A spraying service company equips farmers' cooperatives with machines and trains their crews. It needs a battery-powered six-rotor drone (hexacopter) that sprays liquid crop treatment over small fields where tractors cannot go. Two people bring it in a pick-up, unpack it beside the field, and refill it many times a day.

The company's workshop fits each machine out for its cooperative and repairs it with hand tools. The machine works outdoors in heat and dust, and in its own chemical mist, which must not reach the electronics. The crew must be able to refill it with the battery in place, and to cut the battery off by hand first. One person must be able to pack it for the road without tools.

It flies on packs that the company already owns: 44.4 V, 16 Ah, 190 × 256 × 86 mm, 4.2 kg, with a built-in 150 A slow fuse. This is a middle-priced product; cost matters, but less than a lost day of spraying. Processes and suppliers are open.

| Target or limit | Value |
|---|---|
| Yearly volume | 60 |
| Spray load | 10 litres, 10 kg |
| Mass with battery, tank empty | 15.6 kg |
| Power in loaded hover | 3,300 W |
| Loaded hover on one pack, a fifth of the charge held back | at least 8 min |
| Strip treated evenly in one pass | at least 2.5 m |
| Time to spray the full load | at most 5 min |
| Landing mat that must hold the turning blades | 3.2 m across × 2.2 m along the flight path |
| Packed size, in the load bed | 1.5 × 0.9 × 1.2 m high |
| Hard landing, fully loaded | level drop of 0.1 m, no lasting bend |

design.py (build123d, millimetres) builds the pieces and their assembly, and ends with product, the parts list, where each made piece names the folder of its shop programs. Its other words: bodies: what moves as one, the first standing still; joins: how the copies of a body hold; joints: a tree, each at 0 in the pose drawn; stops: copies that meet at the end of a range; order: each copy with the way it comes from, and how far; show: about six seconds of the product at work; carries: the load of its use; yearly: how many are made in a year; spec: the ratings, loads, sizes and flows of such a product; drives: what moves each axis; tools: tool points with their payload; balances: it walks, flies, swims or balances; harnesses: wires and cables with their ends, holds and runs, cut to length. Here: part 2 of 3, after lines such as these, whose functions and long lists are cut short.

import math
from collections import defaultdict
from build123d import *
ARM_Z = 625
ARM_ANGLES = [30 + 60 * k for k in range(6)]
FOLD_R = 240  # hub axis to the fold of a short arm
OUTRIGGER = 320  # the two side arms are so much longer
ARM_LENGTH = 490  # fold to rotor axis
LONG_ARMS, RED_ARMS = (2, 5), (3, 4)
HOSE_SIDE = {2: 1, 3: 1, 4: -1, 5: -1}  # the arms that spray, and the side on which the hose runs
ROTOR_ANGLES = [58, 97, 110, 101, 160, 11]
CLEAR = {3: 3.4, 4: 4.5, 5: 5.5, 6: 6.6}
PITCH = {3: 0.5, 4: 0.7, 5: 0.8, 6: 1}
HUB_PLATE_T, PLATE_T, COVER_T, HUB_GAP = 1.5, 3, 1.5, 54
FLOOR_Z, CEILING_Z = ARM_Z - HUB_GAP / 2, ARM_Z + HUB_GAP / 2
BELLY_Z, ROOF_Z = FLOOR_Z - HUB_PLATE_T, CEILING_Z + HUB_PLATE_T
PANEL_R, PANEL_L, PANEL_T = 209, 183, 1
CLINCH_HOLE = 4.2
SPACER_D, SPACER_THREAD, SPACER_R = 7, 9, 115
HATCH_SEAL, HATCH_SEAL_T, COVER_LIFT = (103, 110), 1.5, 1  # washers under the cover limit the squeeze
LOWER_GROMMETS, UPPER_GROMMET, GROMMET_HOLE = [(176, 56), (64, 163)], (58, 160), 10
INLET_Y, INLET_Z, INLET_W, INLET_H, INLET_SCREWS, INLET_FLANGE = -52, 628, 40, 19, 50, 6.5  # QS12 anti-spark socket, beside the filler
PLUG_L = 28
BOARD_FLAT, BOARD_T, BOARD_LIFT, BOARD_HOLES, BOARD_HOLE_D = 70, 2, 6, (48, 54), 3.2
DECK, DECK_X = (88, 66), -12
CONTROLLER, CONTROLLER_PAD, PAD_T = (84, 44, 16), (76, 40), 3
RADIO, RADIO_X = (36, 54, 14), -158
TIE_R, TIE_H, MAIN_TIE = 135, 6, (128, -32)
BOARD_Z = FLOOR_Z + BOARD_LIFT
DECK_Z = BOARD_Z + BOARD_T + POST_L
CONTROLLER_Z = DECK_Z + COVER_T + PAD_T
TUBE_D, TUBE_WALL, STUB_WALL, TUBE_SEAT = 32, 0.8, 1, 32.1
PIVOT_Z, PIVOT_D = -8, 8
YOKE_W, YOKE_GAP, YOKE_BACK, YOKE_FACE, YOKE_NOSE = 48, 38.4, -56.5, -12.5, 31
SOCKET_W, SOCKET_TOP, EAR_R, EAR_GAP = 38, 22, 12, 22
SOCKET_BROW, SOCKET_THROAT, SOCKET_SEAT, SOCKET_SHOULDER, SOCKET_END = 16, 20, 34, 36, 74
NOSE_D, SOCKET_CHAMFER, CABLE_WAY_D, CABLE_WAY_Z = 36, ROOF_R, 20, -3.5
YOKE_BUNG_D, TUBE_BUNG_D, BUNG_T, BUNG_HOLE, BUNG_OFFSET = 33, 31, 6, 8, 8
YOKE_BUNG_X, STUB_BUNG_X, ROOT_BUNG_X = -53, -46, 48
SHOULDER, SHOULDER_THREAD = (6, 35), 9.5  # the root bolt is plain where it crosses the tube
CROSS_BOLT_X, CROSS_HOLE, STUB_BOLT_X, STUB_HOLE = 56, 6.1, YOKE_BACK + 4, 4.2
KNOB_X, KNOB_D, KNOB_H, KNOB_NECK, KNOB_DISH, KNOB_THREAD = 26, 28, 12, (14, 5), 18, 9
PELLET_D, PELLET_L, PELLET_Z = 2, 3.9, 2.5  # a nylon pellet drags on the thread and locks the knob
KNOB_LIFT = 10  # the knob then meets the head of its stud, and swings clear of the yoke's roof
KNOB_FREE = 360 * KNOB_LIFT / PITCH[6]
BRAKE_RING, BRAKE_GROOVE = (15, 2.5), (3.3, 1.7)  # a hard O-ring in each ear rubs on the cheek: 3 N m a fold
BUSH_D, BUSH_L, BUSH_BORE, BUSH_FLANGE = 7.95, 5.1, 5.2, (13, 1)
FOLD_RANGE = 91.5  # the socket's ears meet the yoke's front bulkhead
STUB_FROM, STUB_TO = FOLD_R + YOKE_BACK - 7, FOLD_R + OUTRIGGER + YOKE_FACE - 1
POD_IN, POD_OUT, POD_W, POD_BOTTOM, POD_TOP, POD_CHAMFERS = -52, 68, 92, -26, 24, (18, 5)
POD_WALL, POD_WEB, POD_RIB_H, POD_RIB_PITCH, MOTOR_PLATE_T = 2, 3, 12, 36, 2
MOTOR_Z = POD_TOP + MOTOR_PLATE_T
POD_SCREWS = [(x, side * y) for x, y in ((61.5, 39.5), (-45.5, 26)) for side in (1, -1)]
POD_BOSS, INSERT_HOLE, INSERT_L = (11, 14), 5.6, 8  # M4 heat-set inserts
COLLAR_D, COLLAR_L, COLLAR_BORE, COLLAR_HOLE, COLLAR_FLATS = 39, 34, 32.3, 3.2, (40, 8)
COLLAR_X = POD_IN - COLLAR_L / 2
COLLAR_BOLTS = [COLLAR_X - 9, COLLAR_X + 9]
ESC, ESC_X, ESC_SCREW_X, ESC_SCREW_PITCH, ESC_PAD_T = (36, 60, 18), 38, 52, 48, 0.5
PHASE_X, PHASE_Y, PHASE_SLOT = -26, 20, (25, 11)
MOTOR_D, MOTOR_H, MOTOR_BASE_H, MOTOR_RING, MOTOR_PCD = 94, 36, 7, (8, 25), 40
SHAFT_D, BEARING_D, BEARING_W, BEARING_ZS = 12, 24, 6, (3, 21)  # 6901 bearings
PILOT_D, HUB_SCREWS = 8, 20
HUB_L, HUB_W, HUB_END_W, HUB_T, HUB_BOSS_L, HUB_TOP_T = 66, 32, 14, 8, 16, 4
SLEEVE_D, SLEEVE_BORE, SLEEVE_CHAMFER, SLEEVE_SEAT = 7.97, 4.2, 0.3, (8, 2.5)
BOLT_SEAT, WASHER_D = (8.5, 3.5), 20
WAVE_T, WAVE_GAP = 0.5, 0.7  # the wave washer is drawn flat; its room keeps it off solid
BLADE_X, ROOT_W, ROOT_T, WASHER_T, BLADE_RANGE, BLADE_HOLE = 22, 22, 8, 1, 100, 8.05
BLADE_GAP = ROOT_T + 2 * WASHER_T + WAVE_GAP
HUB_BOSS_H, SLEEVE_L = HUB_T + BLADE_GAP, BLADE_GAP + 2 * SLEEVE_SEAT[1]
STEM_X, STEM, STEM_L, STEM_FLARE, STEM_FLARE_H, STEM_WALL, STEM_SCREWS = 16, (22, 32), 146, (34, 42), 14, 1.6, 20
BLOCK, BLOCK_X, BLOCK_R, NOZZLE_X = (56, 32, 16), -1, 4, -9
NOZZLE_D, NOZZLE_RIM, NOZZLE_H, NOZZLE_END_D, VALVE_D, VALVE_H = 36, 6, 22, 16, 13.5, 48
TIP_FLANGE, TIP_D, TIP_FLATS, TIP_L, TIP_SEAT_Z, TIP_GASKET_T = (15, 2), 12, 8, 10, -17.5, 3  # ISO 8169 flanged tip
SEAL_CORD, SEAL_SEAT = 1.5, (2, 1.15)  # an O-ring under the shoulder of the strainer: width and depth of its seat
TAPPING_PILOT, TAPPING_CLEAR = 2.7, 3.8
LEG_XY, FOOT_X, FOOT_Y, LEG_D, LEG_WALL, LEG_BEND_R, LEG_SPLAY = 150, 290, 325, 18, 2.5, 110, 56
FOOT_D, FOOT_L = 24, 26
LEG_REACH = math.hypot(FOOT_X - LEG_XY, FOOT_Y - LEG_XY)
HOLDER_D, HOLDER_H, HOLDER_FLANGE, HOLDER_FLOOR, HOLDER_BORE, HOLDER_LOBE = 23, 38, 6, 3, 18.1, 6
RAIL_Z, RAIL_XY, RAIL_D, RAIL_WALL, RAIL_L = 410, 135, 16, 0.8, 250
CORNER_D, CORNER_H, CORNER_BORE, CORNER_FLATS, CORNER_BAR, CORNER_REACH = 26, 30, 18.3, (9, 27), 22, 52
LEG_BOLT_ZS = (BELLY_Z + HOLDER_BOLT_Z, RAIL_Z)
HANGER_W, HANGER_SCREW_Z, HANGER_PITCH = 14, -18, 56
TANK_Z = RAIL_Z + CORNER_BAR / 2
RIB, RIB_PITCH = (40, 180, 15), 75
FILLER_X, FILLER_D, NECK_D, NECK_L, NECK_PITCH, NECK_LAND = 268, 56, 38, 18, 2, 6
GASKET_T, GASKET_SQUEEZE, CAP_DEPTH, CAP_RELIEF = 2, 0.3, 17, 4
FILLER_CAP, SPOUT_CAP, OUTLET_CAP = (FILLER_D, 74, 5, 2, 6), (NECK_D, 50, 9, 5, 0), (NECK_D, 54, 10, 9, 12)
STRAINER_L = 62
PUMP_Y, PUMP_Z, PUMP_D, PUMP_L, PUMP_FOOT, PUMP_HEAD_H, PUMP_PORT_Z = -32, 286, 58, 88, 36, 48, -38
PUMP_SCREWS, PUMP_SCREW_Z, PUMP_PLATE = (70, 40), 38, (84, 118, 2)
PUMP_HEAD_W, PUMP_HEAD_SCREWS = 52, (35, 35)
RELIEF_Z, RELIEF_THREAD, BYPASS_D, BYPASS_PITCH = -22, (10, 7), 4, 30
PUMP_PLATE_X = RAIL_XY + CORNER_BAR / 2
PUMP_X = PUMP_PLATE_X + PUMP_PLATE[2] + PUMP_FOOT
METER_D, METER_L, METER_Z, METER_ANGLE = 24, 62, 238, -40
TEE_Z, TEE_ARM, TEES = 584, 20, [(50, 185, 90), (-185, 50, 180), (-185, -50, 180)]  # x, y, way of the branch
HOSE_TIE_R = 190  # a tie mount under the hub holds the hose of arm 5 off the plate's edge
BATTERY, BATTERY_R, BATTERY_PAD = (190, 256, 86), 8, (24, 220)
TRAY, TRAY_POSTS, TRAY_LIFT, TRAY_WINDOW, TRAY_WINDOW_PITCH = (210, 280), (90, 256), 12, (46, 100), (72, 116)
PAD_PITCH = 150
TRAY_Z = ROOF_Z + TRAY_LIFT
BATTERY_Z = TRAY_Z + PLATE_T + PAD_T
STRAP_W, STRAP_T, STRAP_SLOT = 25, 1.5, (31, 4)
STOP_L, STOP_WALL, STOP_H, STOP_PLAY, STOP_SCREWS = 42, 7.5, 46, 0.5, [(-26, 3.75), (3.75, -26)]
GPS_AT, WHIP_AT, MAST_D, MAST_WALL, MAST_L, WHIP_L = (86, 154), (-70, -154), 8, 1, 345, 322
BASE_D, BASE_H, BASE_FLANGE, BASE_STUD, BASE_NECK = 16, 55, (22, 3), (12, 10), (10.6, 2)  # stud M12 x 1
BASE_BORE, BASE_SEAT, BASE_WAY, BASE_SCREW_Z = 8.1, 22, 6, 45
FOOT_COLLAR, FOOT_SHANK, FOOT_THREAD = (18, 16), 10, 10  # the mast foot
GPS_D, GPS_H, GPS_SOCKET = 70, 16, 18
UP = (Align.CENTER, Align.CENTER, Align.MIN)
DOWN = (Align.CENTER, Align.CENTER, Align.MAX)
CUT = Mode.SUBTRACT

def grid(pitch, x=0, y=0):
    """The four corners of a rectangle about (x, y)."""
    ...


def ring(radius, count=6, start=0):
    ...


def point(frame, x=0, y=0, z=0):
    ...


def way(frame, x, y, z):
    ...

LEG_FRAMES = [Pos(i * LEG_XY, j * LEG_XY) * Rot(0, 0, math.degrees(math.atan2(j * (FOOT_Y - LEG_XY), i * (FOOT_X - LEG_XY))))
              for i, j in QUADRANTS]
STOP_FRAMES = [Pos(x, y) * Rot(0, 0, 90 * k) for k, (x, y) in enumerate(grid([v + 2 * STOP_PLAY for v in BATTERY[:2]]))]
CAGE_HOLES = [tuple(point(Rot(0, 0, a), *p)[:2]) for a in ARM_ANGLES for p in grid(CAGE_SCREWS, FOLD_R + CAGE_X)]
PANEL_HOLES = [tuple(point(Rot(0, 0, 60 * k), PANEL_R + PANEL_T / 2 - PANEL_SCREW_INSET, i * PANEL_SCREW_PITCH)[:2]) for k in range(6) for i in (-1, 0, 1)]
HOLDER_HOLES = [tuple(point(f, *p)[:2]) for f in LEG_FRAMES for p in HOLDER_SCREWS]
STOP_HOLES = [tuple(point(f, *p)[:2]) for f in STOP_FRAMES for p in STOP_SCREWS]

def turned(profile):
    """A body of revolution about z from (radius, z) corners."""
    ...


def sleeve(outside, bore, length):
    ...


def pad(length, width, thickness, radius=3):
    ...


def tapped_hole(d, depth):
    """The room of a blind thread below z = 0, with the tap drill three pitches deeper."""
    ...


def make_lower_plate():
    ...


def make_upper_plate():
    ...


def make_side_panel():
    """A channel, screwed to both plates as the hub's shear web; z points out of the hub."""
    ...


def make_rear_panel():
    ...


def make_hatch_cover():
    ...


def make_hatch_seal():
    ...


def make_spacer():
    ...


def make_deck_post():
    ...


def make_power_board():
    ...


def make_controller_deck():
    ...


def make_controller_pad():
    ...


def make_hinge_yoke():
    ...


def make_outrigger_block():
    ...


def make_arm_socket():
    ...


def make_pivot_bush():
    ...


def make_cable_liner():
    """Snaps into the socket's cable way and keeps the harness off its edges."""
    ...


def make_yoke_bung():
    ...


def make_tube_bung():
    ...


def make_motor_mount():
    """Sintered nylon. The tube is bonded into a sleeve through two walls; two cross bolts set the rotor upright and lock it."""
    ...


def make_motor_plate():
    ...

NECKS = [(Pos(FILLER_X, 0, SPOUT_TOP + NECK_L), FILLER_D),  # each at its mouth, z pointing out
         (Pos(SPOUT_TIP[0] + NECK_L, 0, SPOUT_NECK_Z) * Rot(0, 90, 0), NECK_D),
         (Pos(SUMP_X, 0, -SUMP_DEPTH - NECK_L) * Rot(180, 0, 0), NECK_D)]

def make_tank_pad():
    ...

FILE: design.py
def make_pump_head():
    with BuildPart() as part:
        with BuildSketch():
            RectangleRounded(PUMP_HEAD_W, PUMP_HEAD_W, 14)
        extrude(amount=-PUMP_HEAD_H)
        chamfer(part.edges().group_by(Axis.Z)[0], 2)
        with Locations((0, -4, PUMP_PORT_Z)):
            Cylinder(7.5, 84, rotation=(90, 0, 0))
        with Locations(Pos(0, -37, PUMP_PORT_Z) * Rot(0, -90, 0)):
            Cylinder(7, 16, align=UP)  # inlet elbow
            Cylinder(3.5, 16, align=UP, mode=CUT)
        with Locations((0, -2, PUMP_PORT_Z)):
            Cylinder(3, 80, rotation=(90, 0, 0), mode=CUT)
        Cylinder(16, 16, align=DOWN, mode=CUT)
        with Locations(*grid(PUMP_HEAD_SCREWS)):
            Hole(2.1)
        with Locations((0, 0, -PUMP_HEAD_H)):
            Hole(6, 6)
        # the relief valve's seat, and the bypass from the outlet back to the inlet
        with Locations(Pos(0, PUMP_HEAD_W / 2, RELIEF_Z) * Rot(-90, 0, 0)):
            CounterBoreHole(BYPASS_D / 2 + 0.5, RELIEF_THREAD[0] / 2, RELIEF_THREAD[1], (PUMP_HEAD_W + BYPASS_PITCH) / 2 + BYPASS_D)
        with Locations((0, 0, PUMP_PORT_Z)), GridLocations(0, BYPASS_PITCH, 1, 2):
            Cylinder(BYPASS_D / 2, RELIEF_Z - PUMP_PORT_Z, align=UP, mode=CUT)
    return part.part


def make_relief_valve():
    with BuildPart() as part:
        Cylinder(RELIEF_THREAD[0] / 2, RELIEF_THREAD[1] - 1, align=DOWN)
        with BuildSketch():
            RegularPolygon(6.5, 6, major_radius=False)
        extrude(amount=5)
        Cylinder(5.5, 16, align=UP)
    return part.part


def make_pump_damper():
    return turned([(0, 5), (6, 5), (6, 0), (20, 0), (20, -15), (15, -20), (0, -20)])


def make_flow_meter():
    with BuildPart() as part:
        add(turned([(0, 0), (METER_D / 2 - 2, 0), (METER_D / 2, 2), (METER_D / 2, METER_L - 14), (7, METER_L - 10), (7, METER_L), (0, METER_L)]))
        with Locations(Pos(0, 0, 10) * Rot(90, 0, 0)):
            Cylinder(7, TEE_ARM + 2, align=UP)
            Cylinder(2.5, TEE_ARM + 2, align=UP, mode=CUT)
        with Locations((0, 0, 6)):
            Cylinder(3, METER_L, align=UP, mode=CUT)
    return part.part


def make_meter_tie():
    """A cable tie round the leg, at the origin, and the meter beside it."""
    apart = (LEG_D + METER_D) / 2
    lean = math.degrees(math.asin((METER_D - LEG_D) / 2 / apart))
    with BuildPart() as part:
        with BuildSketch():
            for more, mode in ((1.2, Mode.ADD), (0, CUT)):
                small, large = LEG_D / 2 + more, METER_D / 2 + more
                a, d = (Vector(small, 0).rotate(Axis.Z, s * (90 + lean)) for s in (1, -1))
                b, c = (Vector(apart, 0) + Vector(large, 0).rotate(Axis.Z, s * (90 + lean)) for s in (1, -1))
                with BuildLine():
                    Line(a, b)
                    ThreePointArc(b, (apart + large, 0), c)
                    Line(c, d)
                    ThreePointArc(d, (-small, 0), a)
                make_face(mode=mode)
        extrude(amount=4.8)
    return part.part


def make_hose_tee():
    with BuildPart() as part:
        Cylinder(6.5, 2 * TEE_ARM, rotation=(90, 0, 0))
        with Locations(Rot(0, 90, 0)):
            Cylinder(5.5, TEE_ARM, align=UP)
        Box(10, 14, BELLY_Z - TEE_Z, align=UP)
        Cylinder(2.5, 2 * TEE_ARM, rotation=(90, 0, 0), mode=CUT)
        with Locations(Rot(0, 90, 0)):
            Cylinder(2, TEE_ARM, align=UP, mode=CUT)
        with Locations((0, 0, BELLY_Z - TEE_Z)):
            Hole(1.5, 6.5)
    return part.part


# ================================================================ battery and masts
def make_battery_tray():
    with BuildPart() as part:
        with BuildSketch():
            RectangleRounded(*TRAY, 5)
            with Locations(*grid(TRAY_WINDOW_PITCH)):
                RectangleRounded(*TRAY_WINDOW, 8, mode=CUT)
            with GridLocations(0, BATTERY[1] + STRAP_SLOT[1], 1, 2):
                SlotOverall(*STRAP_SLOT, mode=CUT)
            with Locations(*grid(TRAY_POSTS)):
                Circle(CLEAR[4] / 2, mode=CUT)
            with Locations(*STOP_HOLES):
                Circle(TAPPING_CLEAR / 2, mode=CUT)
        extrude(amount=PLATE_T)
    return part.part


def make_battery_pad():
    return pad(*BATTERY_PAD, PAD_T)


def make_battery_corner():
    with BuildPart() as part:
        with BuildSketch():
            with Locations((STOP_WALL, STOP_WALL)):
                RectangleRounded(STOP_L, STOP_L, 2, align=Align.MAX)
            Rectangle(STOP_L, STOP_L, align=Align.MAX, mode=CUT)
        extrude(amount=STOP_H)
        # the inner faces open upward and lead the battery in
        for z, flare in ((14, 0), (STOP_H, STOP_WALL - 2.5)):
            with BuildSketch(Plane.XY.offset(z)), Locations((flare, flare)):
                Rectangle(2 * STOP_L, 2 * STOP_L, align=Align.MAX)
        loft(mode=CUT)
        with Locations(*STOP_SCREWS):
            Cylinder(TAPPING_PILOT / 2, 12, align=UP, mode=CUT)
    return part.part


def make_battery():
    with BuildPart() as part:
        Box(*BATTERY, align=UP)
        fillet(part.edges(), BATTERY_R)
    return part.part


def make_battery_strap():
    """Webbing round battery and tray, with its buckle; z = 0 is the tray's underside."""
    height = BATTERY_Z + BATTERY[2] - TRAY_Z
    with BuildPart() as part:
        for more, mode in ((STRAP_T, Mode.ADD), (0, CUT)):
            with BuildSketch(Plane.YZ) as loop:
                with Locations((0, height / 2)):
                    Rectangle(BATTERY[1] + 2 * more, height + 2 * more)
                fillet(loop.vertices().group_by(Axis.Y)[-1], BATTERY_R + more)
            extrude(amount=STRAP_W / 2, both=True, mode=mode)
        with Locations((0, -BATTERY[1] / 2 - 3.5, 24)):
            Box(STRAP_W + 5, 6, 28)
    return part.part


def make_mast_base():
    r, stud, neck, (flange, t) = BASE_D / 2, BASE_STUD[0] / 2, BASE_NECK[0] / 2, BASE_FLANGE
    with BuildPart() as part:
        add(turned([(BASE_WAY / 2, -BASE_STUD[1]), (stud - 0.7, -BASE_STUD[1]), (stud, 0.7 - BASE_STUD[1]), (stud, -BASE_NECK[1]),
                    (neck, -BASE_NECK[1]), (neck, 0), (flange / 2, 0), (flange / 2, t), (r, 2 * t), (r, BASE_H - 1), (r - 1, BASE_H),
                    (BASE_BORE / 2, BASE_H), (BASE_BORE / 2, BASE_SEAT), (BASE_WAY / 2, BASE_SEAT)]))
        with Locations(Pos(0, 0, BASE_SCREW_Z) * Rot(0, 90, 0)):
            Cylinder(2, BASE_D, align=UP, mode=CUT)
    return part.part


def make_mast_foot():
    """A long nut for the mast base; it leads a knock on the mast into both hub plates."""
    (collar, height), stud = FOOT_COLLAR, BASE_STUD[0] / 2
    with BuildPart() as part:
        add(turned([(0, -FOOT_THREAD - 3), (stud - 0.5, -FOOT_THREAD - 3), (stud - 0.5, -FOOT_THREAD), (stud, -FOOT_THREAD), (stud, 0),
                    (collar / 2, 0), (collar / 2, -height), (FOOT_SHANK / 2, -height - 6), (FOOT_SHANK / 2, -HUB_GAP), (0, -HUB_GAP)]))
        with Locations(Pos(0, 0, -HUB_GAP) * Rot(180, 0, 0)):
            add(tapped_hole(3, SPACER_THREAD), mode=CUT)
    return part.part


def make_mast():
    return sleeve(MAST_D, MAST_D - 2 * MAST_WALL, MAST_L)


def make_satellite_receiver():
    r = GPS_D / 2
    return turned([(0, 0), (MAST_D / 2 + 0.05, 0), (MAST_D / 2 + 0.05, -GPS_SOCKET), (7, -GPS_SOCKET), (9, 1), (r - 3, 1), (r, 4),
                   (r, GPS_H - 5), (r - 3, GPS_H - 2), (r - 12, GPS_H), (0, GPS_H + 1)])


def make_whip_aerial():
    r, shank = MAST_D / 2, BASE_H - BASE_SEAT + 1
    return turned([(0, 0), (r, 0), (r, shank), (6, shank), (6, shank + 50), (5, shank + 56), (3.5, WHIP_L - 2), (2, WHIP_L), (0, WHIP_L)])


# ================================================================ bought electrics and standard parts
def make_case(size):
    with BuildPart() as part:
        add(pad(*size))
        chamfer(part.edges().group_by(Axis.Z)[-1], 1.5)
    return part.part


def make_battery_socket():
    """z = 0 is the panel's outside. Its flange lies inside, so that it leaves through the hatch with the board."""
    with BuildPart() as part:
        with Locations((0, 0, -PANEL_T - INLET_FLANGE)):
            add(pad(INLET_SCREWS + 10, INLET_H + 6, INLET_FLANGE))
        with Locations((0, 0, -18)):
            add(pad(INLET_W, INLET_H, 21))
        with Locations((0, 0, -9)):
            add(pad(INLET_W - 3, INLET_H - 3, 12), mode=CUT)
        with GridLocations(INLET_SCREWS, 0, 2, 1):
            Hole(1.5)
    return part.part


def make_battery_plug():
    with BuildPart() as part:
        with Locations((0, 0, -8)):
            add(pad(INLET_W - 2.95, INLET_H - 2.95, 11))
        with Locations((0, 0, 3)):
            add(pad(INLET_W, INLET_H, PLUG_L - 3))
    return part.part


def make_grommet():
    r, t = GROMMET_HOLE / 2, HUB_PLATE_T
    return turned([(3.5, -1.5), (r + 2, -1.5), (r + 2, 0), (r, 0), (r, t), (r + 2, t), (r + 2, t + 1.5), (3.5, t + 1.5)])


def make_tie_mount():
    with BuildPart() as part:
        add(pad(19, 19, 2))
        Box(9, 8, TIE_H, align=UP)
        with Locations((0, 0, 2)):
            Box(5, 8, 2, align=UP, mode=CUT)
    return part.part


def make_tray_post():
    with BuildPart() as part:
        with BuildSketch():
            RegularPolygon(4, 6, major_radius=False)
        extrude(amount=TRAY_LIFT)
        Cylinder(2, 9, align=DOWN)
        with Locations((0, 0, TRAY_LIFT)):
            Hole(2, 9)
    return part.part


def screw(d, length, head, key, tip=None):
    """A shank below z = 0 under a head of (radius, z) corners, with its hexagon socket."""
    tip = tip or (0.38 * d, 0.12 * d)
    top = head[-1][1]
    with BuildPart() as part:
        add(turned([(0, -length), (tip[0], -length), (d / 2, tip[1] - length), (d / 2, 0), *head, (0, top)]))
        with BuildSketch(Plane.XY.offset(top)):
            RegularPolygon(key / 2, 6, major_radius=False)
        extrude(amount=-0.55 * top, mode=CUT)
    return part.part


def make_cap_screw(d, length):
    r, key = {3: (2.75, 2.5), 4: (3.5, 3)}[d]
    return screw(d, length, [(r, 0), (r, 0.9 * d), (0.9 * r, d)], key)


def make_shoulder_screw():
    with BuildPart() as part:
        add(screw(5, SHOULDER[1] + SHOULDER_THREAD, [(5, 0), (5, 4), (4.5, 4.5)], 3))
        Cylinder(SHOULDER[0] / 2, SHOULDER[1], align=DOWN)
    return part.part


def make_clinch_nut():
    return turned([(1.5, -0.9), (CLINCH_HOLE / 2, -0.9), (CLINCH_HOLE / 2, 0), (3.15, 0), (3.15, 1.5), (1.5, 1.5)])


def make_insert():
    # drawn as melted in: its knurl of 6.3 lies in the hole's wall
    return turned([(2, 0), (INSERT_HOLE / 2 + 0.02, 0), (INSERT_HOLE / 2 + 0.02, -INSERT_L), (2, -INSERT_L)])


def make_button_screw(d, length):
    r, h = 0.95 * d, 0.55 * d
    return screw(d, length, [(r, 0), (r, 0.15 * h), (0.9 * r, 0.4 * h), (0.42 * r, h)], (d + 1) / 2)


def make_tapping_screw(length):
    return screw(3.5, length, [(3.3, 0), (3.3, 1.7), (2.25, 2.9)], 2.5, tip=(0.35, 2.8))


def make_set_screw():
    return turned([(0, -4), (1.55, -4), (2, -3.5), (2, 0), (1, 0), (1, -1.5), (0, -1.5)])


def make_nut(d):
    flats, hexagon, height = {3: (5.5, 2.4, 4), 4: (7, 3.2, 5), 5: (8, 4.7, 6.2), 12: (18, 6, 6), 16: (22, 5, 5)}[d]
    with BuildPart() as part:
        with BuildSketch():
            RegularPolygon(flats / 2, 6, major_radius=False)
        extrude(amount=hexagon)
        Cylinder(0.45 * flats, height, align=UP)
        Hole(d / 2)
    return part.part


# ================================================================ where each copy goes, in the order of assembly
places, bodies = defaultdict(list), defaultdict(list, frame=[])
arm_holds = defaultdict(dict)
order, joins, joints, stops, drives, harnesses = [], [], [], [], [], []
FLIP = Rot(180, 0, 0)
ARM_FRAMES = {n: Rot(0, 0, a) * Pos(0, 0, ARM_Z) for n, a in enumerate(ARM_ANGLES, 1)}
FOLD_FRAMES = {n: f * Pos(FOLD_R + OUTRIGGER * (n in LONG_ARMS), 0, 0) for n, f in ARM_FRAMES.items()}
POD_FRAMES = {n: f * Pos(ARM_LENGTH, 0, 0) for n, f in FOLD_FRAMES.items()}
PANEL_FRAMES = [Rot(0, 0, 60 * k) * Pos(PANEL_R - PANEL_T / 2, 0, ARM_Z) * Plane.YZ.location for k in range(6)]
INLET_FRAME = PANEL_FRAMES[0] * Pos(INLET_Y, INLET_Z - ARM_Z, PANEL_T)
TEE_FRAMES = [Pos(x, y, TEE_Z) * Rot(0, 0, a) for x, y, a in TEES]
HOSE_TIE_FRAME = ARM_FRAMES[5] * Pos(HOSE_TIE_R, 0, BELLY_Z - ARM_Z) * FLIP
CAP_FRAMES = [Pos(0, 0, TANK_Z) * mouth * Pos(0, 0, GASKET_T - GASKET_SQUEEZE) for mouth, _ in NECKS]
STRAINER_FRAME = CAP_FRAMES[2] * Pos(0, 0, OUTLET_CAP[2]) * FLIP
PUMP_FRAME = Pos(PUMP_X, PUMP_Y, PUMP_Z)
METER_TIE_FRAME = Pos(LEG_XY, LEG_XY, METER_Z) * Rot(0, 0, METER_ANGLE)
METER_FRAME = Pos(*point(METER_TIE_FRAME, (LEG_D + METER_D) / 2))
DROP_Z = POD_BOTTOM - STEM_L
# for folding, each propeller hub is turned across its arm
PARKED = {n: (ARM_ANGLES[n - 1] + 90 - ROTOR_ANGLES[n - 1]) * (1 if n % 2 else -1) % 360 for n in ARM_FRAMES}


def copy_of(piece, frame, body="frame"):
    places[piece].append(frame)
    name = f"{piece}-{len(places[piece])}"
    bodies[body].append(name)
    return name


def fit(steps, piece, frames, come=(0, 0, 1), travel=40, body="frame"):
    """Places copies of a piece in one step; come is the side they come from, in the piece's own axes."""
    frames = frames if isinstance(frames, list) else [frames]
    names = [copy_of(piece, f, body) for f in frames]
    steps.append({"put": names, "from": way(frames[0], *come), "travel": travel})
    return names


def fit_group(steps, name, inner, come, travel):
    steps += [{"group": name, "steps": inner}, {"put": ["@" + name], "from": list(come), "travel": travel}]


def join(names, others, how):
    joins.extend([a, b, how] for a in names for b in others)


def spots(points, z, frame=Location(), turn=Location()):
    return [frame * Pos(x, y, z) * turn for x, y in points]


def cross_bolt(steps, frame, width, bolt, nut, body="frame"):
    """A bolt and locknut along the frame's y axis, through that width."""
    fit(steps, bolt, frame * Rot(-90, 0, 0) * Pos(0, 0, width / 2), travel=width + 15, body=body)
    fit(steps, nut, frame * Rot(90, 0, 0) * Pos(0, 0, width / 2), travel=15, body=body)


def fit_bung(steps, piece, frame, host, side, travel, body="frame"):
    """A bung with its middle at the frame's origin and its hole downward; side is the end of x that it comes from."""
    names = fit(steps, piece, frame * Rot(0, 90, 0) * Pos(0, 0, -BUNG_T / 2), (0, 0, side), travel, body)
    join(names, host, "press")
    return {"by": names[0], "at": point(frame, z=-BUNG_OFFSET), "along": way(frame, 1, 0, 0)}


def build_hub_floor():
    plate = fit(order, "Lower plate", Pos(0, 0, BELLY_Z))
    fit(order, "Leg holder", [Pos(0, 0, BELLY_Z) * f for f in LEG_FRAMES], (0, 0, -1))
    fit(order, "Button screw M4x8", spots(HOLDER_HOLES, FLOOR_Z))
    fit(order, "Spacer", spots(ring(SPACER_R), FLOOR_Z))
    fit(order, "Button screw M3x8", spots(ring(SPACER_R), BELLY_Z, turn=FLIP))
    fit(order, "Hose tee", TEE_FRAMES[:2], (0, 0, -1))
    fit(order, "End tee", TEE_FRAMES[2], (0, 0, -1))
    fit(order, "Button screw M3x6", spots([t[:2] for t in TEES], FLOOR_Z))
    join(fit(order, "Grommet", spots(LOWER_GROMMETS, BELLY_Z)), plate, "snap")
    mounts = [f * Pos(TIE_R, 0, -HUB_GAP / 2) for f in ARM_FRAMES.values()] + [Pos(*MAIN_TIE, FLOOR_Z)]
    join(fit(order, "Tie mount", mounts), plate, "glue")
    join(fit(order, "Tie mount", HOSE_TIE_FRAME), plate, "glue")
    join(fit(order, "Tank pad", spots(ring(RIB_PITCH, 2), BELLY_Z, turn=FLIP)), plate, "glue")
    holes = grid(BOARD_HOLES)
    fit(order, "Button screw M3x16", spots(holes, BELLY_Z, turn=FLIP))
    fit(order, "Board spacer", spots(holes, FLOOR_Z))
    fit(order, "Power board", Pos(0, 0, BOARD_Z), travel=70)
    fit(order, "Deck post", spots(holes, BOARD_Z + BOARD_T))
    deck = fit(order, "Controller deck", Pos(0, 0, DECK_Z))
    fit(order, "Button screw M3x8", spots(holes, DECK_Z + COVER_T))
    foam = fit(order, "Controller pad", Pos(DECK_X, 0, DECK_Z + COVER_T))
    join(foam, deck + fit(order, "Flight controller", Pos(DECK_X, 0, CONTROLLER_Z)), "glue")  # adhesive tape, as on all pads and the radio
    join(fit(order, "Radio", Pos(RADIO_X, 0, FLOOR_Z), travel=70), plate, "glue")


def build_fold(steps, n):
    fold, arm, knob, holds = FOLD_FRAMES[n], f"arm {n}", f"knob {n}", arm_holds[n]
    yoke = fit(steps, "Hinge yoke", fold)
    if n in LONG_ARMS:
        root = ARM_FRAMES[n] * Pos(FOLD_R, 0, 0)
        stub = fit(steps, "Outrigger tube", ARM_FRAMES[n] * Pos(STUB_FROM, 0, 0), (-1, 0, 0), 60)
        join(stub, yoke + fit(steps, "Outrigger block", root, (-1, 0, 0), 60), "glue")
        holds["outrigger"] = fit_bung(steps, "Tube bung", root * Pos(STUB_BUNG_X, 0, 0), stub, -1, 40)
        holds["yoke"] = fit_bung(steps, "Tube bung", fold * Pos(STUB_BUNG_X, 0, 0), stub, 1, 100)
        for frame in (fold, root):
            cross_bolt(steps, frame * Pos(STUB_BOLT_X, 0, 0), YOKE_W, "Cap screw M4x55", "Locknut M4")
    else:
        holds["yoke"] = fit_bung(steps, "Yoke bung", fold * Pos(YOKE_BUNG_X, 0, 0), yoke, -1, 20)
    ears, braked = [fold * Pos(0, 0, PIVOT_Z) * Rot(side, 0, 0) * Pos(0, 0, SOCKET_W / 2) for side in (90, -90)], []
    socket = fit(braked, "Arm socket", fold, body=arm)
    for ear in ears:
        fit(braked, "Brake ring", ear * Pos(0, 0, (YOKE_GAP - SOCKET_W) / 4 - BRAKE_GROOVE[1] / 2), travel=10, body=arm)
    fit_group(steps, f"socket {n}", braked, (0, 0, -1), 70)
    for ear in ears:
        fit(steps, "Pivot bush", ear, travel=20, body=arm)
        fit(steps, "Button screw M5x14", ear * Pos(0, 0, BUSH_L + BUSH_FLANGE[1]), travel=20, body=arm)
    join(fit(steps, "Cable liner", fold * Pos(SOCKET_SEAT, 0, CABLE_WAY_Z) * Rot(0, 90, 0), travel=70, body=arm), socket, "snap")
    plugged = []
    tube = fit(plugged, "Arm tube", fold * Pos(SOCKET_SEAT, 0, 0), body=arm)
    holds["root"] = fit_bung(plugged, "Tube bung", fold * Pos(ROOT_BUNG_X, 0, 0), tube, -1, 30, arm)
    holds["collar"] = fit_bung(plugged, "Tube bung", POD_FRAMES[n] * Pos(COLLAR_X, 0, 0) * FLIP, tube, 1, 60, arm)
    fit_group(steps, f"tube {n}", plugged, way(fold, 1, 0, 0), 60)
    join(tube, socket, "glue")
    cross_bolt(steps, fold * Pos(CROSS_BOLT_X, 0, 0), NOSE_D, "Shoulder screw 6x35", "Locknut M5", arm)
    joints.append({"name": f"fold {n}", "type": "hinge", "on": "frame", "moves": arm, "at": point(fold, 0, 0, PIVOT_Z), "axis": way(fold, 0, 1, 0),
                   "range": [0, FOLD_RANGE], "holds_by": [f"Lock knob-{n}", *yoke],
                   "after": {knob: KNOB_FREE, f"rotor {n}": PARKED[n], f"blade {n}a": 90, f"blade {n}b": -90}})
    stops.extend({"joint": f"fold {n}", "at": end, "between": socket + yoke} for end in (0, FOLD_RANGE))
    return tube


def build_mount(steps, n, tube):
    pod, arm, colour = POD_FRAMES[n], f"arm {n}", "Red" if n in RED_ARMS else "Black"
    mount = fit(steps, f"{colour} motor mount", pod, (1, 0, 0), 80, arm)
    join(mount, tube, "glue")
    for x in COLLAR_BOLTS:
        cross_bolt(steps, pod * Pos(x, 0, 0), COLLAR_FLATS[0], "Cap screw M3x45", "Locknut M3", arm)
    join(fit(steps, "Insert M4", spots(POD_SCREWS, POD_TOP, pod), body=arm), mount, "press")
    if n in HOSE_SIDE:
        pair, foot = [(STEM_X, s * STEM_SCREWS / 2) for s in (1, -1)], DROP_Z - BLOCK[2]
        fit(steps, "Nozzle stem", pod * Pos(STEM_X, 0, POD_BOTTOM), (0, 0, -1), body=arm)
        fit(steps, "Tapping screw 3.5x13", spots(pair, POD_BOTTOM + POD_WALL, pod), travel=70, body=arm)
        head, tipped, nozzle = [], [], Pos(*point(pod, NOZZLE_X, 0, foot)) * Rot(0, 0, 90)
        fit(head, "Nozzle block", pod * Pos(0, 0, foot), body=arm)
        fit(head, "Nozzle body", nozzle, (0, 0, -1), 80, arm)
        fit(head, "Nozzle nut", nozzle * Pos(0, 0, BLOCK[2]), travel=60, body=arm)
        fit(tipped, "Nozzle cap", nozzle, body=arm)
        fit(tipped, "Spray tip", nozzle * Pos(0, 0, TIP_SEAT_Z), body=arm)
        fit(tipped, "Tip gasket", nozzle * Pos(0, 0, TIP_SEAT_Z + TIP_FLANGE[1]), body=arm)
        fit_group(head, f"nozzle cap {n}", tipped, (0, 0, -1), 30)
        head[-1]["turn"] = {"at": point(nozzle), "axis": [0, 0, 1], "angle": -90}
        fit_group(steps, f"spray head {n}", head, (0, 0, -1), 70)
        fit(steps, "Tapping screw 3.5x25", spots(pair, foot, pod, FLIP), body=arm)


def build_power_unit(steps, n):
    pod, arm, rotor, unit = POD_FRAMES[n], f"arm {n}", f"rotor {n}", []
    seat = pod * Pos(0, 0, MOTOR_Z)
    spun = Pos(*point(seat)) * Rot(0, 0, ROTOR_ANGLES[n - 1])
    fit(unit, "Red motor plate" if n in RED_ARMS else "Black motor plate", pod * Pos(0, 0, POD_TOP), body=arm)
    fit(unit, "Speed controller", pod * Pos(0, 0, POD_TOP), (0, 0, -1), body=arm)
    fit(unit, "Button screw M3x8", spots([(ESC_SCREW_X, s * ESC_SCREW_PITCH / 2) for s in (1, -1)], 0, seat), body=arm)
    fixed = [copy_of("Motor base", seat, arm), copy_of("Motor stator", seat, arm),
             *[copy_of("Motor bearing", seat * Pos(0, 0, z), arm) for z in BEARING_ZS]]
    moving = [copy_of("Motor bell", spun, rotor), copy_of("Motor magnet ring", spun, rotor),
              copy_of("Motor snap ring", spun * Pos(0, 0, BEARING_ZS[0] - 1.05), rotor)]
    unit.append({"put": fixed + moving, "from": [0, 0, 1], "travel": 40})
    fit(unit, "Button screw M4x8", spots(ring(MOTOR_PCD / 2, 4, 45), POD_TOP, pod, FLIP), body=arm)
    fit_group(steps, f"power unit {n}", unit, (0, 0, 1), 50)
    fit(steps, "Button screw M4x8", spots(POD_SCREWS, 0, seat), travel=50, body=arm)
    joints.append({"name": rotor, "type": "hinge", "on": arm, "moves": rotor, "at": point(seat), "axis": [0, 0, 1 if n % 2 else -1]})
    drives.append({"joint": rotor, "by": [fixed[0], moving[0]], "rated": 1.55, "peak": 3, "speed": 4800 * 6})


def build_arm(n):
    steps = []
    build_mount(steps, n, build_fold(steps, n))
    build_power_unit(steps, n)
    fit_group(order, f"arm assembly {n}", steps, (0, 0, 1), 80)
    fit(order, "Button screw M4x8", spots(CAGE_HOLES[4 * n - 4:4 * n], BELLY_Z, turn=FLIP))


def build_hub_roof():
    # a bead of sealant shuts the gap between each panel's end and the yoke
    for k, frame in enumerate(PANEL_FRAMES):
        panel = []
        web = fit(panel, "Side panel" if k else "Rear panel", frame)
        for z, turn in ((FLOOR_Z + PANEL_T, Location()), (CEILING_Z - PANEL_T, FLIP)):
            join(fit(panel, "Clinch nut M3", spots(PANEL_HOLES[3 * k:3 * k + 3], z, turn=turn), travel=15), web, "press")
        if k == 0:
            fit(panel, "Battery socket", INLET_FRAME, (0, 0, -1))
            fit(panel, "Button screw M3x8", spots(ring(INLET_SCREWS / 2, 2), 0, INLET_FRAME))
        fit_group(order, f"side panel {k}" if k else "rear panel", panel, (0, 0, 1), 80)
    fit(order, "Button screw M3x6", spots(PANEL_HOLES, BELLY_Z, turn=FLIP))
    lid = []
    plate = fit(lid, "Upper plate", Pos(0, 0, CEILING_Z))
    join(fit(lid, "Grommet", Pos(*UPPER_GROMMET, CEILING_Z)), plate, "snap")
    fit(lid, "Tray post", spots(grid(TRAY_POSTS), ROOF_Z))
    fit(lid, "Locknut M4", spots(grid(TRAY_POSTS), CEILING_Z, turn=FLIP))
    bases = spots([GPS_AT, WHIP_AT], ROOF_Z)
    fit(lid, "Mast base", bases)
    fit(lid, "Mast foot", Pos(*GPS_AT, CEILING_Z), (0, 0, -1))
    fit(lid, "Thin nut M12", spots([WHIP_AT], CEILING_Z, turn=FLIP))
    mast = fit(lid, "Mast", bases[0] * Pos(0, 0, BASE_SEAT))
    join(fit(lid, "Satellite receiver", bases[0] * Pos(0, 0, BASE_SEAT + MAST_L)), mast, "glue")
    fit(lid, "Whip aerial", bases[1] * Pos(0, 0, BASE_SEAT))
    fit(lid, "Set screw M4x4", [b * Pos(MAST_D / 2 + 4, 0, BASE_SCREW_Z) * Rot(0, 90, 0) for b in bases], travel=15)
    fit_group(order, "lid", lid, (0, 0, 1), 60)
    fit(order, "Button screw M4x8", spots(CAGE_HOLES, ROOF_Z))
    fit(order, "Button screw M3x6", spots(PANEL_HOLES, ROOF_Z))
    fit(order, "Button screw M3x8", spots([GPS_AT], BELLY_Z, turn=FLIP))


def build_lock(n):
    arm, knob, roof, steps = f"arm {n}", f"knob {n}", FOLD_FRAMES[n] * Pos(KNOB_X, 0, HUB_GAP / 2), []
    lock = fit(steps, "Lock knob", roof, body=knob)
    stud = fit(steps, "Button screw M6x35", roof * Pos(0, 0, KNOB_THREAD + KNOB_LIFT), body=arm)  # set in high-strength threadlocker
    join(fit(steps, "Lock pellet", roof * Pos(3, 0, PELLET_Z) * Rot(0, 90, 0), travel=15, body=knob), lock, "press")
    fit_group(order, knob, steps, (0, 0, 1), 40)
    joints.append({"name": knob, "type": "screw", "on": arm, "moves": knob, "at": point(roof), "axis": [0, 0, 1], "pitch": PITCH[6], "range": [0, KNOB_FREE]})
    stops.append({"joint": knob, "at": KNOB_FREE, "between": lock + stud})


def close_hatch():
    tray = []
    join(fit(order, "Hatch seal", Pos(0, 0, ROOF_Z)), ["Upper plate-1"], "glue")
    fit(order, "Cover washer", spots(ring(SPACER_R), ROOF_Z))
    fit(order, "Hatch cover", Pos(0, 0, ROOF_Z + COVER_LIFT))
    fit(order, "Button screw M3x12", spots(ring(SPACER_R), ROOF_Z + COVER_LIFT + COVER_T))
    sheet = fit(tray, "Battery tray", Pos(0, 0, TRAY_Z))
    fit(tray, "Battery corner", [Pos(0, 0, TRAY_Z + PLATE_T) * f for f in STOP_FRAMES])
    fit(tray, "Tapping screw 3.5x13", spots(STOP_HOLES, TRAY_Z, turn=FLIP))
    join(fit(tray, "Battery pad", spots([(PAD_PITCH / 2, 0), (-PAD_PITCH / 2, 0)], TRAY_Z + PLATE_T), travel=60), sheet, "glue")
    order.extend([{"group": "tray", "steps": tray}, {"put": ["@tray"], "path": [[0, 0, 60], [-320, 0, 0]]}])
    fit(order, "Button screw M4x10", spots(grid(TRAY_POSTS), TRAY_Z + PLATE_T))

def build_tank():
    steps = []
    tank = fit(steps, "Tank", Pos(0, 0, TANK_Z))
    for mouth, d in NECKS:
        join(fit(steps, "Filler neck" if d == FILLER_D else "Tank neck", Pos(0, 0, TANK_Z) * mouth), tank, "weld")
    for seat, name, gasket, body in zip(CAP_FRAMES, ("Filler cap", "Spout cap", "Outlet cap"), ("Filler gasket", "Neck gasket", "Neck gasket"),
                                        ("filler cap", "frame", "frame")):
        closure = []
        fit(closure, name, seat, body=body)
        fit(closure, gasket, seat * FLIP, body=body)
        if name == "Filler cap":
            join(fit(closure, "Breather", seat, body=body), ["Filler cap-1"], "snap")
        fit_group(steps, name.lower(), closure, way(seat, 0, 0, 1), 30)
    fit(steps, "O-ring 12", STRAINER_FRAME * Pos(0, 0, SEAL_SEAT[1] / 2), (0, 0, -1))
    fit(steps, "Strainer", STRAINER_FRAME, (0, 0, -1))
    fit_group(order, "tank", steps, (0, 0, -1), 120)
    joints.append({"name": "filler cap", "type": "screw", "on": "frame", "moves": "filler cap", "at": point(CAP_FRAMES[0]), "axis": [0, 0, 1],
                   "pitch": NECK_PITCH, "range": [0, 360 * 8], "comes_out": True})


def build_undercarriage():
    corners = [Rot(0, 0, 90 * k) * Pos(LEG_XY, LEG_XY, RAIL_Z) * (Rot(0, 0, 90) * FLIP if k % 2 else Location()) for k in range(4)]
    rails = [Rot(0, 0, 90 * k) * Pos(RAIL_XY, RAIL_L / 2, RAIL_Z) * Rot(90, 0, 0) for k in range(4)]
    eyes = [Pos(RAIL_XY, PUMP_Y + s * HANGER_PITCH / 2, RAIL_Z) for s in (1, -1)]
    cradle, front = [], []
    a = fit(cradle, "Cradle corner", corners[0])
    rear_rail = fit(cradle, "Cradle rail", rails[0])
    for eye in eyes:
        join(fit(cradle, "Pump hanger", eye, (0, -1, 0), 160), rear_rail, "clamp")
    d = fit(cradle, "Cradle corner", corners[3], (0, 1, 0))
    right_rail, left_rail = fit(cradle, "Cradle rail", [rails[1], rails[3]], (0, 0, -1))
    b = fit(front, "Cradle corner", corners[1])
    front_rail = fit(front, "Cradle rail", rails[2], (0, 0, -1))
    c = fit(front, "Cradle corner", corners[2], (0, 1, 0))
    fit_group(cradle, "cradle front", front, (-1, 0, 0), 40)
    for rail, ends in ((rear_rail, a + d), ([right_rail], a + b), (front_rail, b + c), ([left_rail], c + d)):
        join(rail, ends, "glue")
    fit_group(order, "cradle", cradle, (0, 0, -1), 200)
    for frame in LEG_FRAMES:
        leg = fit(order, "Leg", frame, (0, 0, -1), 220)
        cross_bolt(order, frame * Pos(0, 0, LEG_BOLT_ZS[0]), HOLDER_D, "Cap screw M4x30", "Locknut M4")
        cross_bolt(order, frame * Pos(0, 0, LEG_BOLT_ZS[1]), CORNER_FLATS[1], "Cap screw M4x35", "Locknut M4")
        join(fit(order, "Foot", frame * Pos(LEG_REACH, 0, FOOT_D / 2) * Rot(0, -LEG_SPLAY, 0), (0, 0, -1)), leg, "press")
    pump, face = [], Pos(PUMP_PLATE_X, PUMP_Y, PUMP_Z) * Plane.YZ.location
    fit(pump, "Pump plate", face)
    unit = [copy_of("Pump motor", PUMP_FRAME), copy_of("Pump rotor", PUMP_FRAME, "pump")]
    pump.append({"put": unit, "from": [1, 0, 0], "travel": 40})
    fit(pump, "Pump head", PUMP_FRAME, (0, 0, -1))
    fit(pump, "Cap screw M4x55", spots(grid(PUMP_HEAD_SCREWS), -PUMP_HEAD_H, PUMP_FRAME, FLIP), travel=60)
    fit(pump, "Pump damper", PUMP_FRAME * Pos(0, 0, -PUMP_HEAD_H), (0, 0, -1))
    fit(pump, "Relief valve", PUMP_FRAME * Pos(0, PUMP_HEAD_W / 2, RELIEF_Z) * Rot(-90, 0, 0))
    fit(pump, "Button screw M4x12", spots(grid(PUMP_SCREWS, 0, PUMP_SCREW_Z), PUMP_PLATE[2] + 4, face), travel=70)
    fit(pump, "Locknut M4", spots(grid(PUMP_SCREWS, 0, PUMP_SCREW_Z), 0, face, FLIP))
    fit_group(order, "pump", pump, (1, 0, 0), 120)
    for eye in eyes:
        cross_bolt(order, eye * Pos(PUMP_PLATE[2] / 2, 0, HANGER_SCREW_Z) * Rot(0, 0, -90), CORNER_BAR + PUMP_PLATE[2], "Cap screw M4x30", "Locknut M4")
    joints.append({"name": "pump", "type": "hinge", "on": "frame", "moves": "pump", "at": point(PUMP_FRAME), "axis": [0, 0, 1]})
    drives.append({"joint": "pump", "by": unit[:2], "rated": 0.25, "peak": 0.4, "speed": 3000 * 6})
    meter = fit(order, "Flow meter", METER_FRAME, (1, 0, 0), 60)
    ties = [copy_of("Meter tie", METER_TIE_FRAME * Pos(0, 0, z)) for z in (20, 40)]
    order.append({"put": ties, "in_place": "tied"})
    join(ties, meter + ["Leg-1"], "tie")


def build_battery():
    battery = fit(order, "Battery", Pos(0, 0, BATTERY_Z), travel=120)
    strap = [copy_of("Battery strap", Pos(0, 0, TRAY_Z))]
    order.append({"put": strap, "in_place": "threaded"})
    join(strap, battery + ["Battery tray-1"], "tie")  # drawn tight by its buckle
    join(fit(order, "Battery plug", INLET_FRAME, travel=30), ["Battery socket-1"], "press")  # held by its sprung contacts


def build_propeller(n):
    rotor, steps = f"rotor {n}", []
    top = Pos(*point(POD_FRAMES[n], 0, 0, MOTOR_Z + MOTOR_H)) * Rot(0, 0, ROTOR_ANGLES[n - 1])
    pivots = [top * Rot(0, 0, a) * Pos(BLADE_X, 0, HUB_T) for a in (0, 180)]

    def on_pivots(piece, z):
        return fit(steps, piece, [p * Pos(0, 0, z) for p in pivots], body=rotor)

    hub = fit(steps, "Propeller hub", top, body=rotor)
    on_pivots("Blade sleeve", -SLEEVE_SEAT[1])
    for pivot, washer, letter in zip(pivots, on_pivots("Blade washer", 0), "ab"):
        name = f"blade {n}{letter}"
        blade = fit(steps, "Blade CCW" if n % 2 else "Blade CW", pivot * Pos(0, 0, WASHER_T + ROOT_T / 2), body=name)
        joints.append({"name": name, "type": "hinge", "on": rotor, "moves": name, "at": point(pivot), "axis": [0, 0, 1],
                       "range": [-BLADE_RANGE, BLADE_RANGE], "holds_by": [washer] + blade})  # the wave washer sets the friction
        stops.extend({"joint": name, "at": end, "between": blade + hub} for end in (-BLADE_RANGE, BLADE_RANGE))
    on_pivots("Blade washer", WASHER_T + ROOT_T)
    on_pivots("Wave washer", BLADE_GAP - WAVE_GAP)
    fit(steps, "Propeller plate", top * Pos(0, 0, HUB_BOSS_H), body=rotor)
    fit(steps, "Button screw M4x25", spots(ring(BLADE_X, 2), BOLT_SEAT[1], top, FLIP), body=rotor)
    on_pivots("Locknut M4", BLADE_GAP + HUB_TOP_T)
    fit_group(order, f"propeller {n}", steps, (0, 0, 1), 40)
    fit(order, "Cap screw M4x30", spots(ring(HUB_SCREWS / 2, 2, 90), HUB_BOSS_H + HUB_TOP_T, top), body=rotor)


build_hub_floor()
for number in ARM_FRAMES:
    build_arm(number)
build_hub_roof()
for number in ARM_FRAMES:
    build_lock(number)
build_tank()
build_undercarriage()
close_hatch()
build_battery()
for number in ARM_FRAMES:
    build_propeller(number)


# ================================================================ wiring and hoses
# 44.4 V: battery with its 150 A slow fuse -> AWG4 -> 250 A anti-spark plug, the only hard isolator -> power board;
#   78 A in loaded hover, 122 A with all motors at their rating; the flight controller's throttle cap keeps peaks within 150 A
#   six XT60 sockets behind 40 A fuses, 20 A each (36 A peak) -> AWG12 silicone (38 A) -> 80 A speed controller -> three phase leads -> motor
#   XT30 socket behind a 5 A fuse, 2.5 A -> pump cable, three-pole M8 (60 V) -> the pump's own driver
# 5 V: two step-down converters, each fused at both ends and good for the whole 0.9 A -> the flight controller's two supply inputs
#   (it feeds radio and satellite receiver); the flow meter hangs on the second converter only, behind a 50 mA resettable fuse
# Signals: flight controller -> ten-way lead -> power board -> a pair to each speed controller's opto-coupler, a core to the pump; flow pulses come back.
# A radio command disarms the motors.
def end(on, by, frame, at, out, row=None, **more):
    return {"on": on, "by": by, "at": point(frame, *at), "out": way(frame, *out), **({"row": way(frame, *row)} if row else {}), **more}


def board_socket(reference, arm=None, **more):
    return {"board": "Power board-1", "ref": reference, **({"out": way(ARM_FRAMES[arm], 1, 0, 0)} if arm else {}), **more}


def tie(on, frame, at, along=(1, 0, 0), **more):
    return {"tie": on, "at": point(frame, *at), "along": way(frame, *along), **more}


def harness(name, after, ends, runs, holds=None, **conductors):
    harnesses.append({"name": name, "after": after, "ends": ends, "holds": holds or {}, "runs": runs, **conductors})


def lead(name, after, a, b, route, holds=None, cover=None, **conductors):
    """An unbranched harness from end a to end b."""
    run = ["a", *route, "b"]
    harness(name, after, {"a": a, "b": b}, [{"via": run, "cover": cover} if cover else run], holds, **conductors)


def hose(name, a, b, route, d, colour, holds=None, after="Flow meter-1"):
    lead(name, after, a, b, route, holds, cables=[{"kind": f"{colour} PU hose", "d": d, "from": "a", "to": "b"}])


def wire_arm(n):
    arm, pod, esc = ARM_FRAMES[n], POD_FRAMES[n], f"Speed controller-{n}"
    face, level = ESC_X - ESC[0] / 2, POD_TOP - 12
    to_fold = [62, "outrigger", 330, "yoke", 97] if n in LONG_ARMS else [55, "yoke", 105]
    harness(f"Arm {n}", f"@arm assembly {n}",
            {"power": board_socket(f"J1{n}", n, fitted_in_place=True), "signal": board_socket(f"J2{n}", n, fitted_in_place=True),
             "load": end(esc, "lead", pod, (face, -10, level), (-1, 0, 0), (0, 1, 0), pitch=5)},
            [["power", 47, "hub"], ["signal", 70, "hub"], {"via": ["hub", *to_fold, "root", 385, "collar", 95, "load"], "cover": "braid"}],
            {"hub": tie(f"Tie mount-{n}", arm, (TIE_R, 0, TIE_H + 4.8 - HUB_GAP / 2)), **arm_holds[n]},
            wires=[["GND", "power.1", "load.1", "AWG12 silicone black", 20], [f"VARM{n}", "power.2", "load.2", "AWG12 silicone red", 20],
                   [f"PWM{n}", "signal.1", "load.3", "AWG26 PTFE white", 0.01], ["GND", "signal.2", "load.4", "AWG26 PTFE black", 0.01]])
    lead(f"Phases {n}", f"Motor base-{n}",
         end(f"Motor base-{n}", "lead", pod, (PHASE_X, PHASE_Y, MOTOR_Z), (0, 0, -1), (0, 1, 0), pitch=4.5),
         end(esc, "MR60", pod, (face, PHASE_Y, level), (-1, 0, 0), (0, 1, 0)), [47], cover="sleeve",
         wires=[[f"M{n}{phase}", f"a.{k}", f"b.{k}", "AWG14 silicone black", 20] for k, phase in enumerate("UVW", 1)])


def wire_hub():
    world, controller = Location(), Pos(DECK_X, 0, CONTROLLER_Z + CONTROLLER[2] / 2)
    radio, (half_l, half_w) = Pos(RADIO_X, 0, FLOOR_Z + RADIO[2] / 2), (v / 2 for v in CONTROLLER[:2])
    poles = [("VBAT", "red"), ("GND", "black")]
    lead("Battery lead", "Battery plug-1", end("Battery-1", "lead", world, (BATTERY[0] / 2, -50, BATTERY_Z + 16), (1, 0, 0), (0, 1, 0), pitch=10),
         end("Battery socket-1", "XT90", INLET_FRAME, (0, 0, PLUG_L), (0, 0, 1), (1, 0, 0), drawn="Battery plug-1", amps=250, mm2=25),
         [350, [205, -66, 708], [275, -74, 734], [312, -72, 695]], cover="red sleeve",
         wires=[[net, f"a.{k}", f"b.{k}", f"AWG4 silicone {colour}", 120] for k, (net, colour) in enumerate(poles, 1)])
    harness("Main lead", "@rear panel",
            {"inlet": end("Battery socket-1", "solder", INLET_FRAME, (0, 0, -18), (0, 0, -1), (-1, 0, 0), pitch=18),
             "red": board_socket("J1"), "black": board_socket("J2")},
            [["inlet", 74, "floor"], ["floor", 115, "red"], ["floor", 110, "black"]],
            {"floor": tie("Tie mount-7", world, (*MAIN_TIE, FLOOR_Z + TIE_H + 8.7), (-1, 0, 0))},
            wires=[[net, f"inlet.{k}", f"{colour}.1", f"AWG4 silicone {colour}", 120] for k, (net, colour) in enumerate(poles, 1)])
    signals = {**{n: f"PWM{n}" for n in range(1, 8)}, 8: "FLOW", 10: "GND"}
    lead("Throttle lead", "Flight controller-1", board_socket("J6", 2), end("Flight controller-1", "JST GH 10", controller, (-15, half_w, 0), (0, 1, 0), (-1, 0, 0)),
         [75], wires=[[net, f"a.{k}", f"b.{k}", "AWG28 PTFE " + ("black" if net == "GND" else "white"), 0.01] for k, net in signals.items()])
    for name, socket, y, sense in (("A", board_socket("J7", 4, keyed="label A"), -14, [(4, "VSENSE", "yellow", 0.01)]),
                                   ("B", board_socket("J8", 3, keyed="label B"), 14, [])):
        pins = [(1, f"FC_{name}", "red", 0.45), (2, f"FC_{name}", "red", 0.45), *sense, (5, "GND", "black", 0.45), (6, "GND", "black", 0.45)]
        lead(f"Controller supply {name}", "Flight controller-1", socket, end("Flight controller-1", "JST GH 6", controller, (-half_l, y, 0), (-1, 0, 0), (0, 1, 0)),
             [50], wires=[[net, f"a.{k}", f"b.{k}", f"AWG26 PTFE {colour}", amps] for k, net, colour, amps in pins])

    def serial(unit, pins, amps):
        nets = ["+5V", *[f"{unit}_{pin}" for pin in pins], "GND"]
        colours = ["red", *["white", "green", "yellow", "blue"][:len(pins)], "black"]
        return [{"kind": f"{len(nets)}x0.14 cable", "d": 3.5, "from": "a", "to": "b",
                 "cores": [[net, str(k), str(k), colour, amps if colour in ("red", "black") else 0.01] for k, (net, colour) in enumerate(zip(nets, colours), 1)]}]

    lead("Radio lead", "Radio-1", end("Flight controller-1", "JST GH 4", controller, (-half_l, 0, 0), (-1, 0, 0), (0, 1, 0)),
         end("Radio-1", "JST GH 4", radio, (RADIO[0] / 2, 18, 2), (1, 0, 0), (0, 1, 0)), [94], cables=serial("RADIO", ["TX", "RX"], 0.3))
    mast = Pos(GPS_AT[0] - MAST_D / 2 - 2, GPS_AT[1], ROOF_Z)
    lead("Satellite lead", "@lid", end("Satellite receiver-1", "lead", mast, (-7, 0, BASE_SEAT + MAST_L + 1), (0, 0, -1)),
         end("Flight controller-1", "JST GH 6", controller, (22, half_w, 0), (0, 1, 0), (1, 0, 0)),
         [55, "high", 122, "middle", 122, "low", 250, [*UPPER_GROMMET, ROOF_Z + 8], [*UPPER_GROMMET, CEILING_Z - 4], [35, 100, 634]],
         {name: tie("Mast-1", mast, (0, 0, 315 - 120 * k), (0, 0, -1)) for k, name in enumerate(("high", "middle", "low"))},
         cables=serial("GNSS", ["TX", "RX", "SCL", "SDA"], 0.1))
    lead("Aerial lead", "@rear panel", end("Whip aerial-1", "lead", world, (*WHIP_AT, ROOF_Z + BASE_SEAT), (0, 0, -1)),
         end("Radio-1", "U.FL", radio, (8, -18, RADIO[2] / 2), (0, 0, 1), exit=[0, -1, 0]),
         [190, [*WHIP_AT, CEILING_Z - 10], [-105, -125, 634], [-142, -84, 626], "floor", 40],
         {"floor": {"by": "tape", "on": "Lower plate-1", "at": [RADIO_X + 8, -56, FLOOR_Z + 1.3], "along": [0, 1, 0]}},
         cover="sleeve", cables=[{"kind": "coax", "d": 1.8, "from": "a", "to": "b", "amps": 0.1}])
    pump_hole, meter_hole = LOWER_GROMMETS
    cores = [("VPUMP", "power.2", "1", "brown", 0.5, 2.5), ("GND", "power.1", "3", "blue", 0.5, 2.5), ("PWM7", "signal.1", "4", "black", 0.14, 0.01)]
    harness("Pump", "Radio-1", {"power": board_socket("J3", 1), "signal": board_socket("J4", 1),
                                "fork": {"by": "strip", "at": [118, 34, FLOOR_Z + 9], "along": [0.94, 0.34, 0]},
                                "load": end("Pump motor-1", "M8 3", PUMP_FRAME, (0, 12, PUMP_L), (0, 0, 1), exit=[0, 1, 0], fitted_in_place=True)},
            [["power", 37, "fork"], ["signal", 55, "fork"],
             ["fork", 300, [*pump_hole, FLOOR_Z + 6], [*pump_hole, BELLY_Z - 8], [166, 100, 450], "rail", 100, "load"]],
            {"rail": tie("Cradle rail-1", world, (RAIL_XY + RAIL_D / 2 + 2.5, 65, RAIL_Z), (0, -1, 0), after="Flow meter-1")},
            wires=[[net, source, f"fork.{pin}", f"{size} mm2 {colour}", amps] for net, source, pin, colour, size, amps in cores],
            cables=[{"kind": "3x0.5 PUR cable", "d": 4.8, "from": "fork", "to": "load",
                     "cores": [[net, pin, pin, f"{colour} {size} mm2", amps] for net, _, pin, colour, size, amps in cores]}])
    leg = Pos(LEG_XY, LEG_XY) * Rot(0, 0, 100) * Pos(LEG_D / 2 + 2, 0)
    lead("Flow meter lead", "Radio-1", board_socket("J5", 2, fitted_in_place=True),
         end("Flow meter-1", "M5 3", METER_FRAME, (METER_D / 2, 0, 32), (1, 0, 0), exit=[0, 0, 1]),
         [285, [*meter_hole, FLOOR_Z + 6], [*meter_hole, BELLY_Z - 8], "high", 130, [148, 172, 410], "low", 102, [166, 166, 312]],
         {name: tie("Leg-1", leg, (0, 0, z), (0, 0, -1), after="Flow meter-1") for name, z in (("high", 470), ("low", 350))},
         cables=[{"kind": "3x0.14 cable", "d": 3.2, "from": "a", "to": "b",
                  "cores": [["METER", "1", "1", "red", 0.02], ["FLOW", "2", "2", "yellow", 0.01], ["GND", "3", "3", "black", 0.02]]}])


def lay_hoses():
    def tee(k, x, y):
        return end(("Hose tee-1", "Hose tee-2", "End tee-1")[k - 1], "fitting", TEE_FRAMES[k - 1], (x * TEE_ARM, y * TEE_ARM, 0), (x, y, 0))

    hose("Suction hose", end("Strainer-1", "fitting", STRAINER_FRAME, (TEE_ARM, 0, -STRAINER_L), (1, 0, 0)),
         end("Pump head-1", "fitting", PUMP_FRAME, (-16, -37, PUMP_PORT_Z), (-1, 0, 0)), [198], 12, "brown")
    hose("Pressure hose", end("Pump head-1", "fitting", PUMP_FRAME, (0, 38, PUMP_PORT_Z), (0, 1, 0)),
         end("Flow meter-1", "fitting", METER_FRAME, (0, -TEE_ARM - 2, 10), (0, -1, 0)), [113], 8, "black")
    hose("Riser hose", end("Flow meter-1", "fitting", METER_FRAME, (0, 0, METER_L), (0, 0, 1)), tee(1, 0, -1),
         [192, [177, 143, 405], "leg", 175, [145, 182, 560]], 8, "black", {"leg": tie("Leg-1", Pos(LEG_XY, LEG_XY), (LEG_D / 2 + 4.3, 0, 485), (0, 0, 1))})
    hose("Front main hose", tee(1, 0, 1), tee(2, 0, -1), [280, [-60, 172, TEE_Z], [-115, 112, TEE_Z - 2], [-160, 108, TEE_Z]], 8, "black",
         after="End tee-1")
    hose("Cross hose", tee(2, 0, 1), tee(3, 0, -1), [60], 8, "black", after="End tee-1")
    for n, source in ((2, tee(1, 1, 0)), (3, tee(2, 1, 0)), (4, tee(3, 1, 0)), (5, tee(3, 0, 1))):
        fold, pod, side = FOLD_FRAMES[n], POD_FRAMES[n], HOSE_SIDE[n]
        beside = side * (TUBE_D / 2 + 3.3)
        holds = {name: tie(f"Arm tube-{n}", fold, (150 + 100 * k, beside, 0)) for k, name in enumerate(("inner", "middle", "outer"))}
        route = [295 if n in LONG_ARMS else 215, point(fold, 30, side * 48, -20), "inner", 101, "middle", 101, "outer",
                 207, point(pod, -70, beside, -36), point(pod, -26, side * 5, -78)]
        if n in LONG_ARMS:
            stub = f"Outrigger tube-{LONG_ARMS.index(n) + 1}"
            holds |= {"root": tie(stub, fold, (-230, 0, -abs(beside))), "elbow": tie(stub, fold, (-120, beside, 0))}
            to_root = [145]
            if n == 5:
                holds["belly"] = tie("Tie mount-8", HOSE_TIE_FRAME, (0, 0, TIE_H + 3.3))
                to_root = [250, [-160, -108, TEE_Z], [-115, -112, TEE_Z - 2], [-35, -130, TEE_Z], "belly", 143, [0, -235, TEE_Z + 3]]
            route = [*to_root, "root", 118, point(fold, -175, side * 17, -17), "elbow", *route]
        hose(f"Nozzle hose {n}", source, end(f"Nozzle body-{n - 1}", "fitting", pod, (NOZZLE_X, 0, DROP_Z + VALVE_H), (0, 0, 1)), route, 6, "white", holds)


for number in ARM_FRAMES:
    wire_arm(number)
wire_hub()
lay_hoses()


def copies(piece, shape):
    return [place * shape for place in places[piece]]


if __name__ == "__main__":
    motor_mount, motor_plate = make_motor_mount(), make_motor_plate()
    assembly = Compound(children=[
        *copies("Lower plate", make_lower_plate()),  # Lower plate
        *copies("Upper plate", make_upper_plate()),  # Upper plate
        *copies("Side panel", make_side_panel()),  # Side panel
        *copies("Rear panel", make_rear_panel()),  # Rear panel
        *copies("Hatch seal", make_hatch_seal()),  # Hatch seal
        *copies("Hatch cover", make_hatch_cover()),  # Hatch cover
        *copies("Controller deck", make_controller_deck()),  # Controller deck
        *copies("Battery tray", make_battery_tray()),  # Battery tray
        *copies("Spacer", make_spacer()),  # Spacer
        *copies("Deck post", make_deck_post()),  # Deck post
        *copies("Power board", make_power_board()),  # Power board
        *copies("Controller pad", make_controller_pad()),  # Controller pad
        *copies("Battery pad", make_battery_pad()),  # Battery pad
        *copies("Tank pad", make_tank_pad()),  # Tank pad
        *copies("Hinge yoke", make_hinge_yoke()),  # Hinge yoke
        *copies("Outrigger block", make_outrigger_block()),  # Outrigger block
        *copies("Arm socket", make_arm_socket()),  # Arm socket
        *copies("Pivot bush", make_pivot_bush()),  # Pivot bush
        *copies("Cable liner", make_cable_liner()),  # Cable liner
        *copies("Yoke bung", make_yoke_bung()),  # Yoke bung
        *copies("Tube bung", make_tube_bung()),  # Tube bung
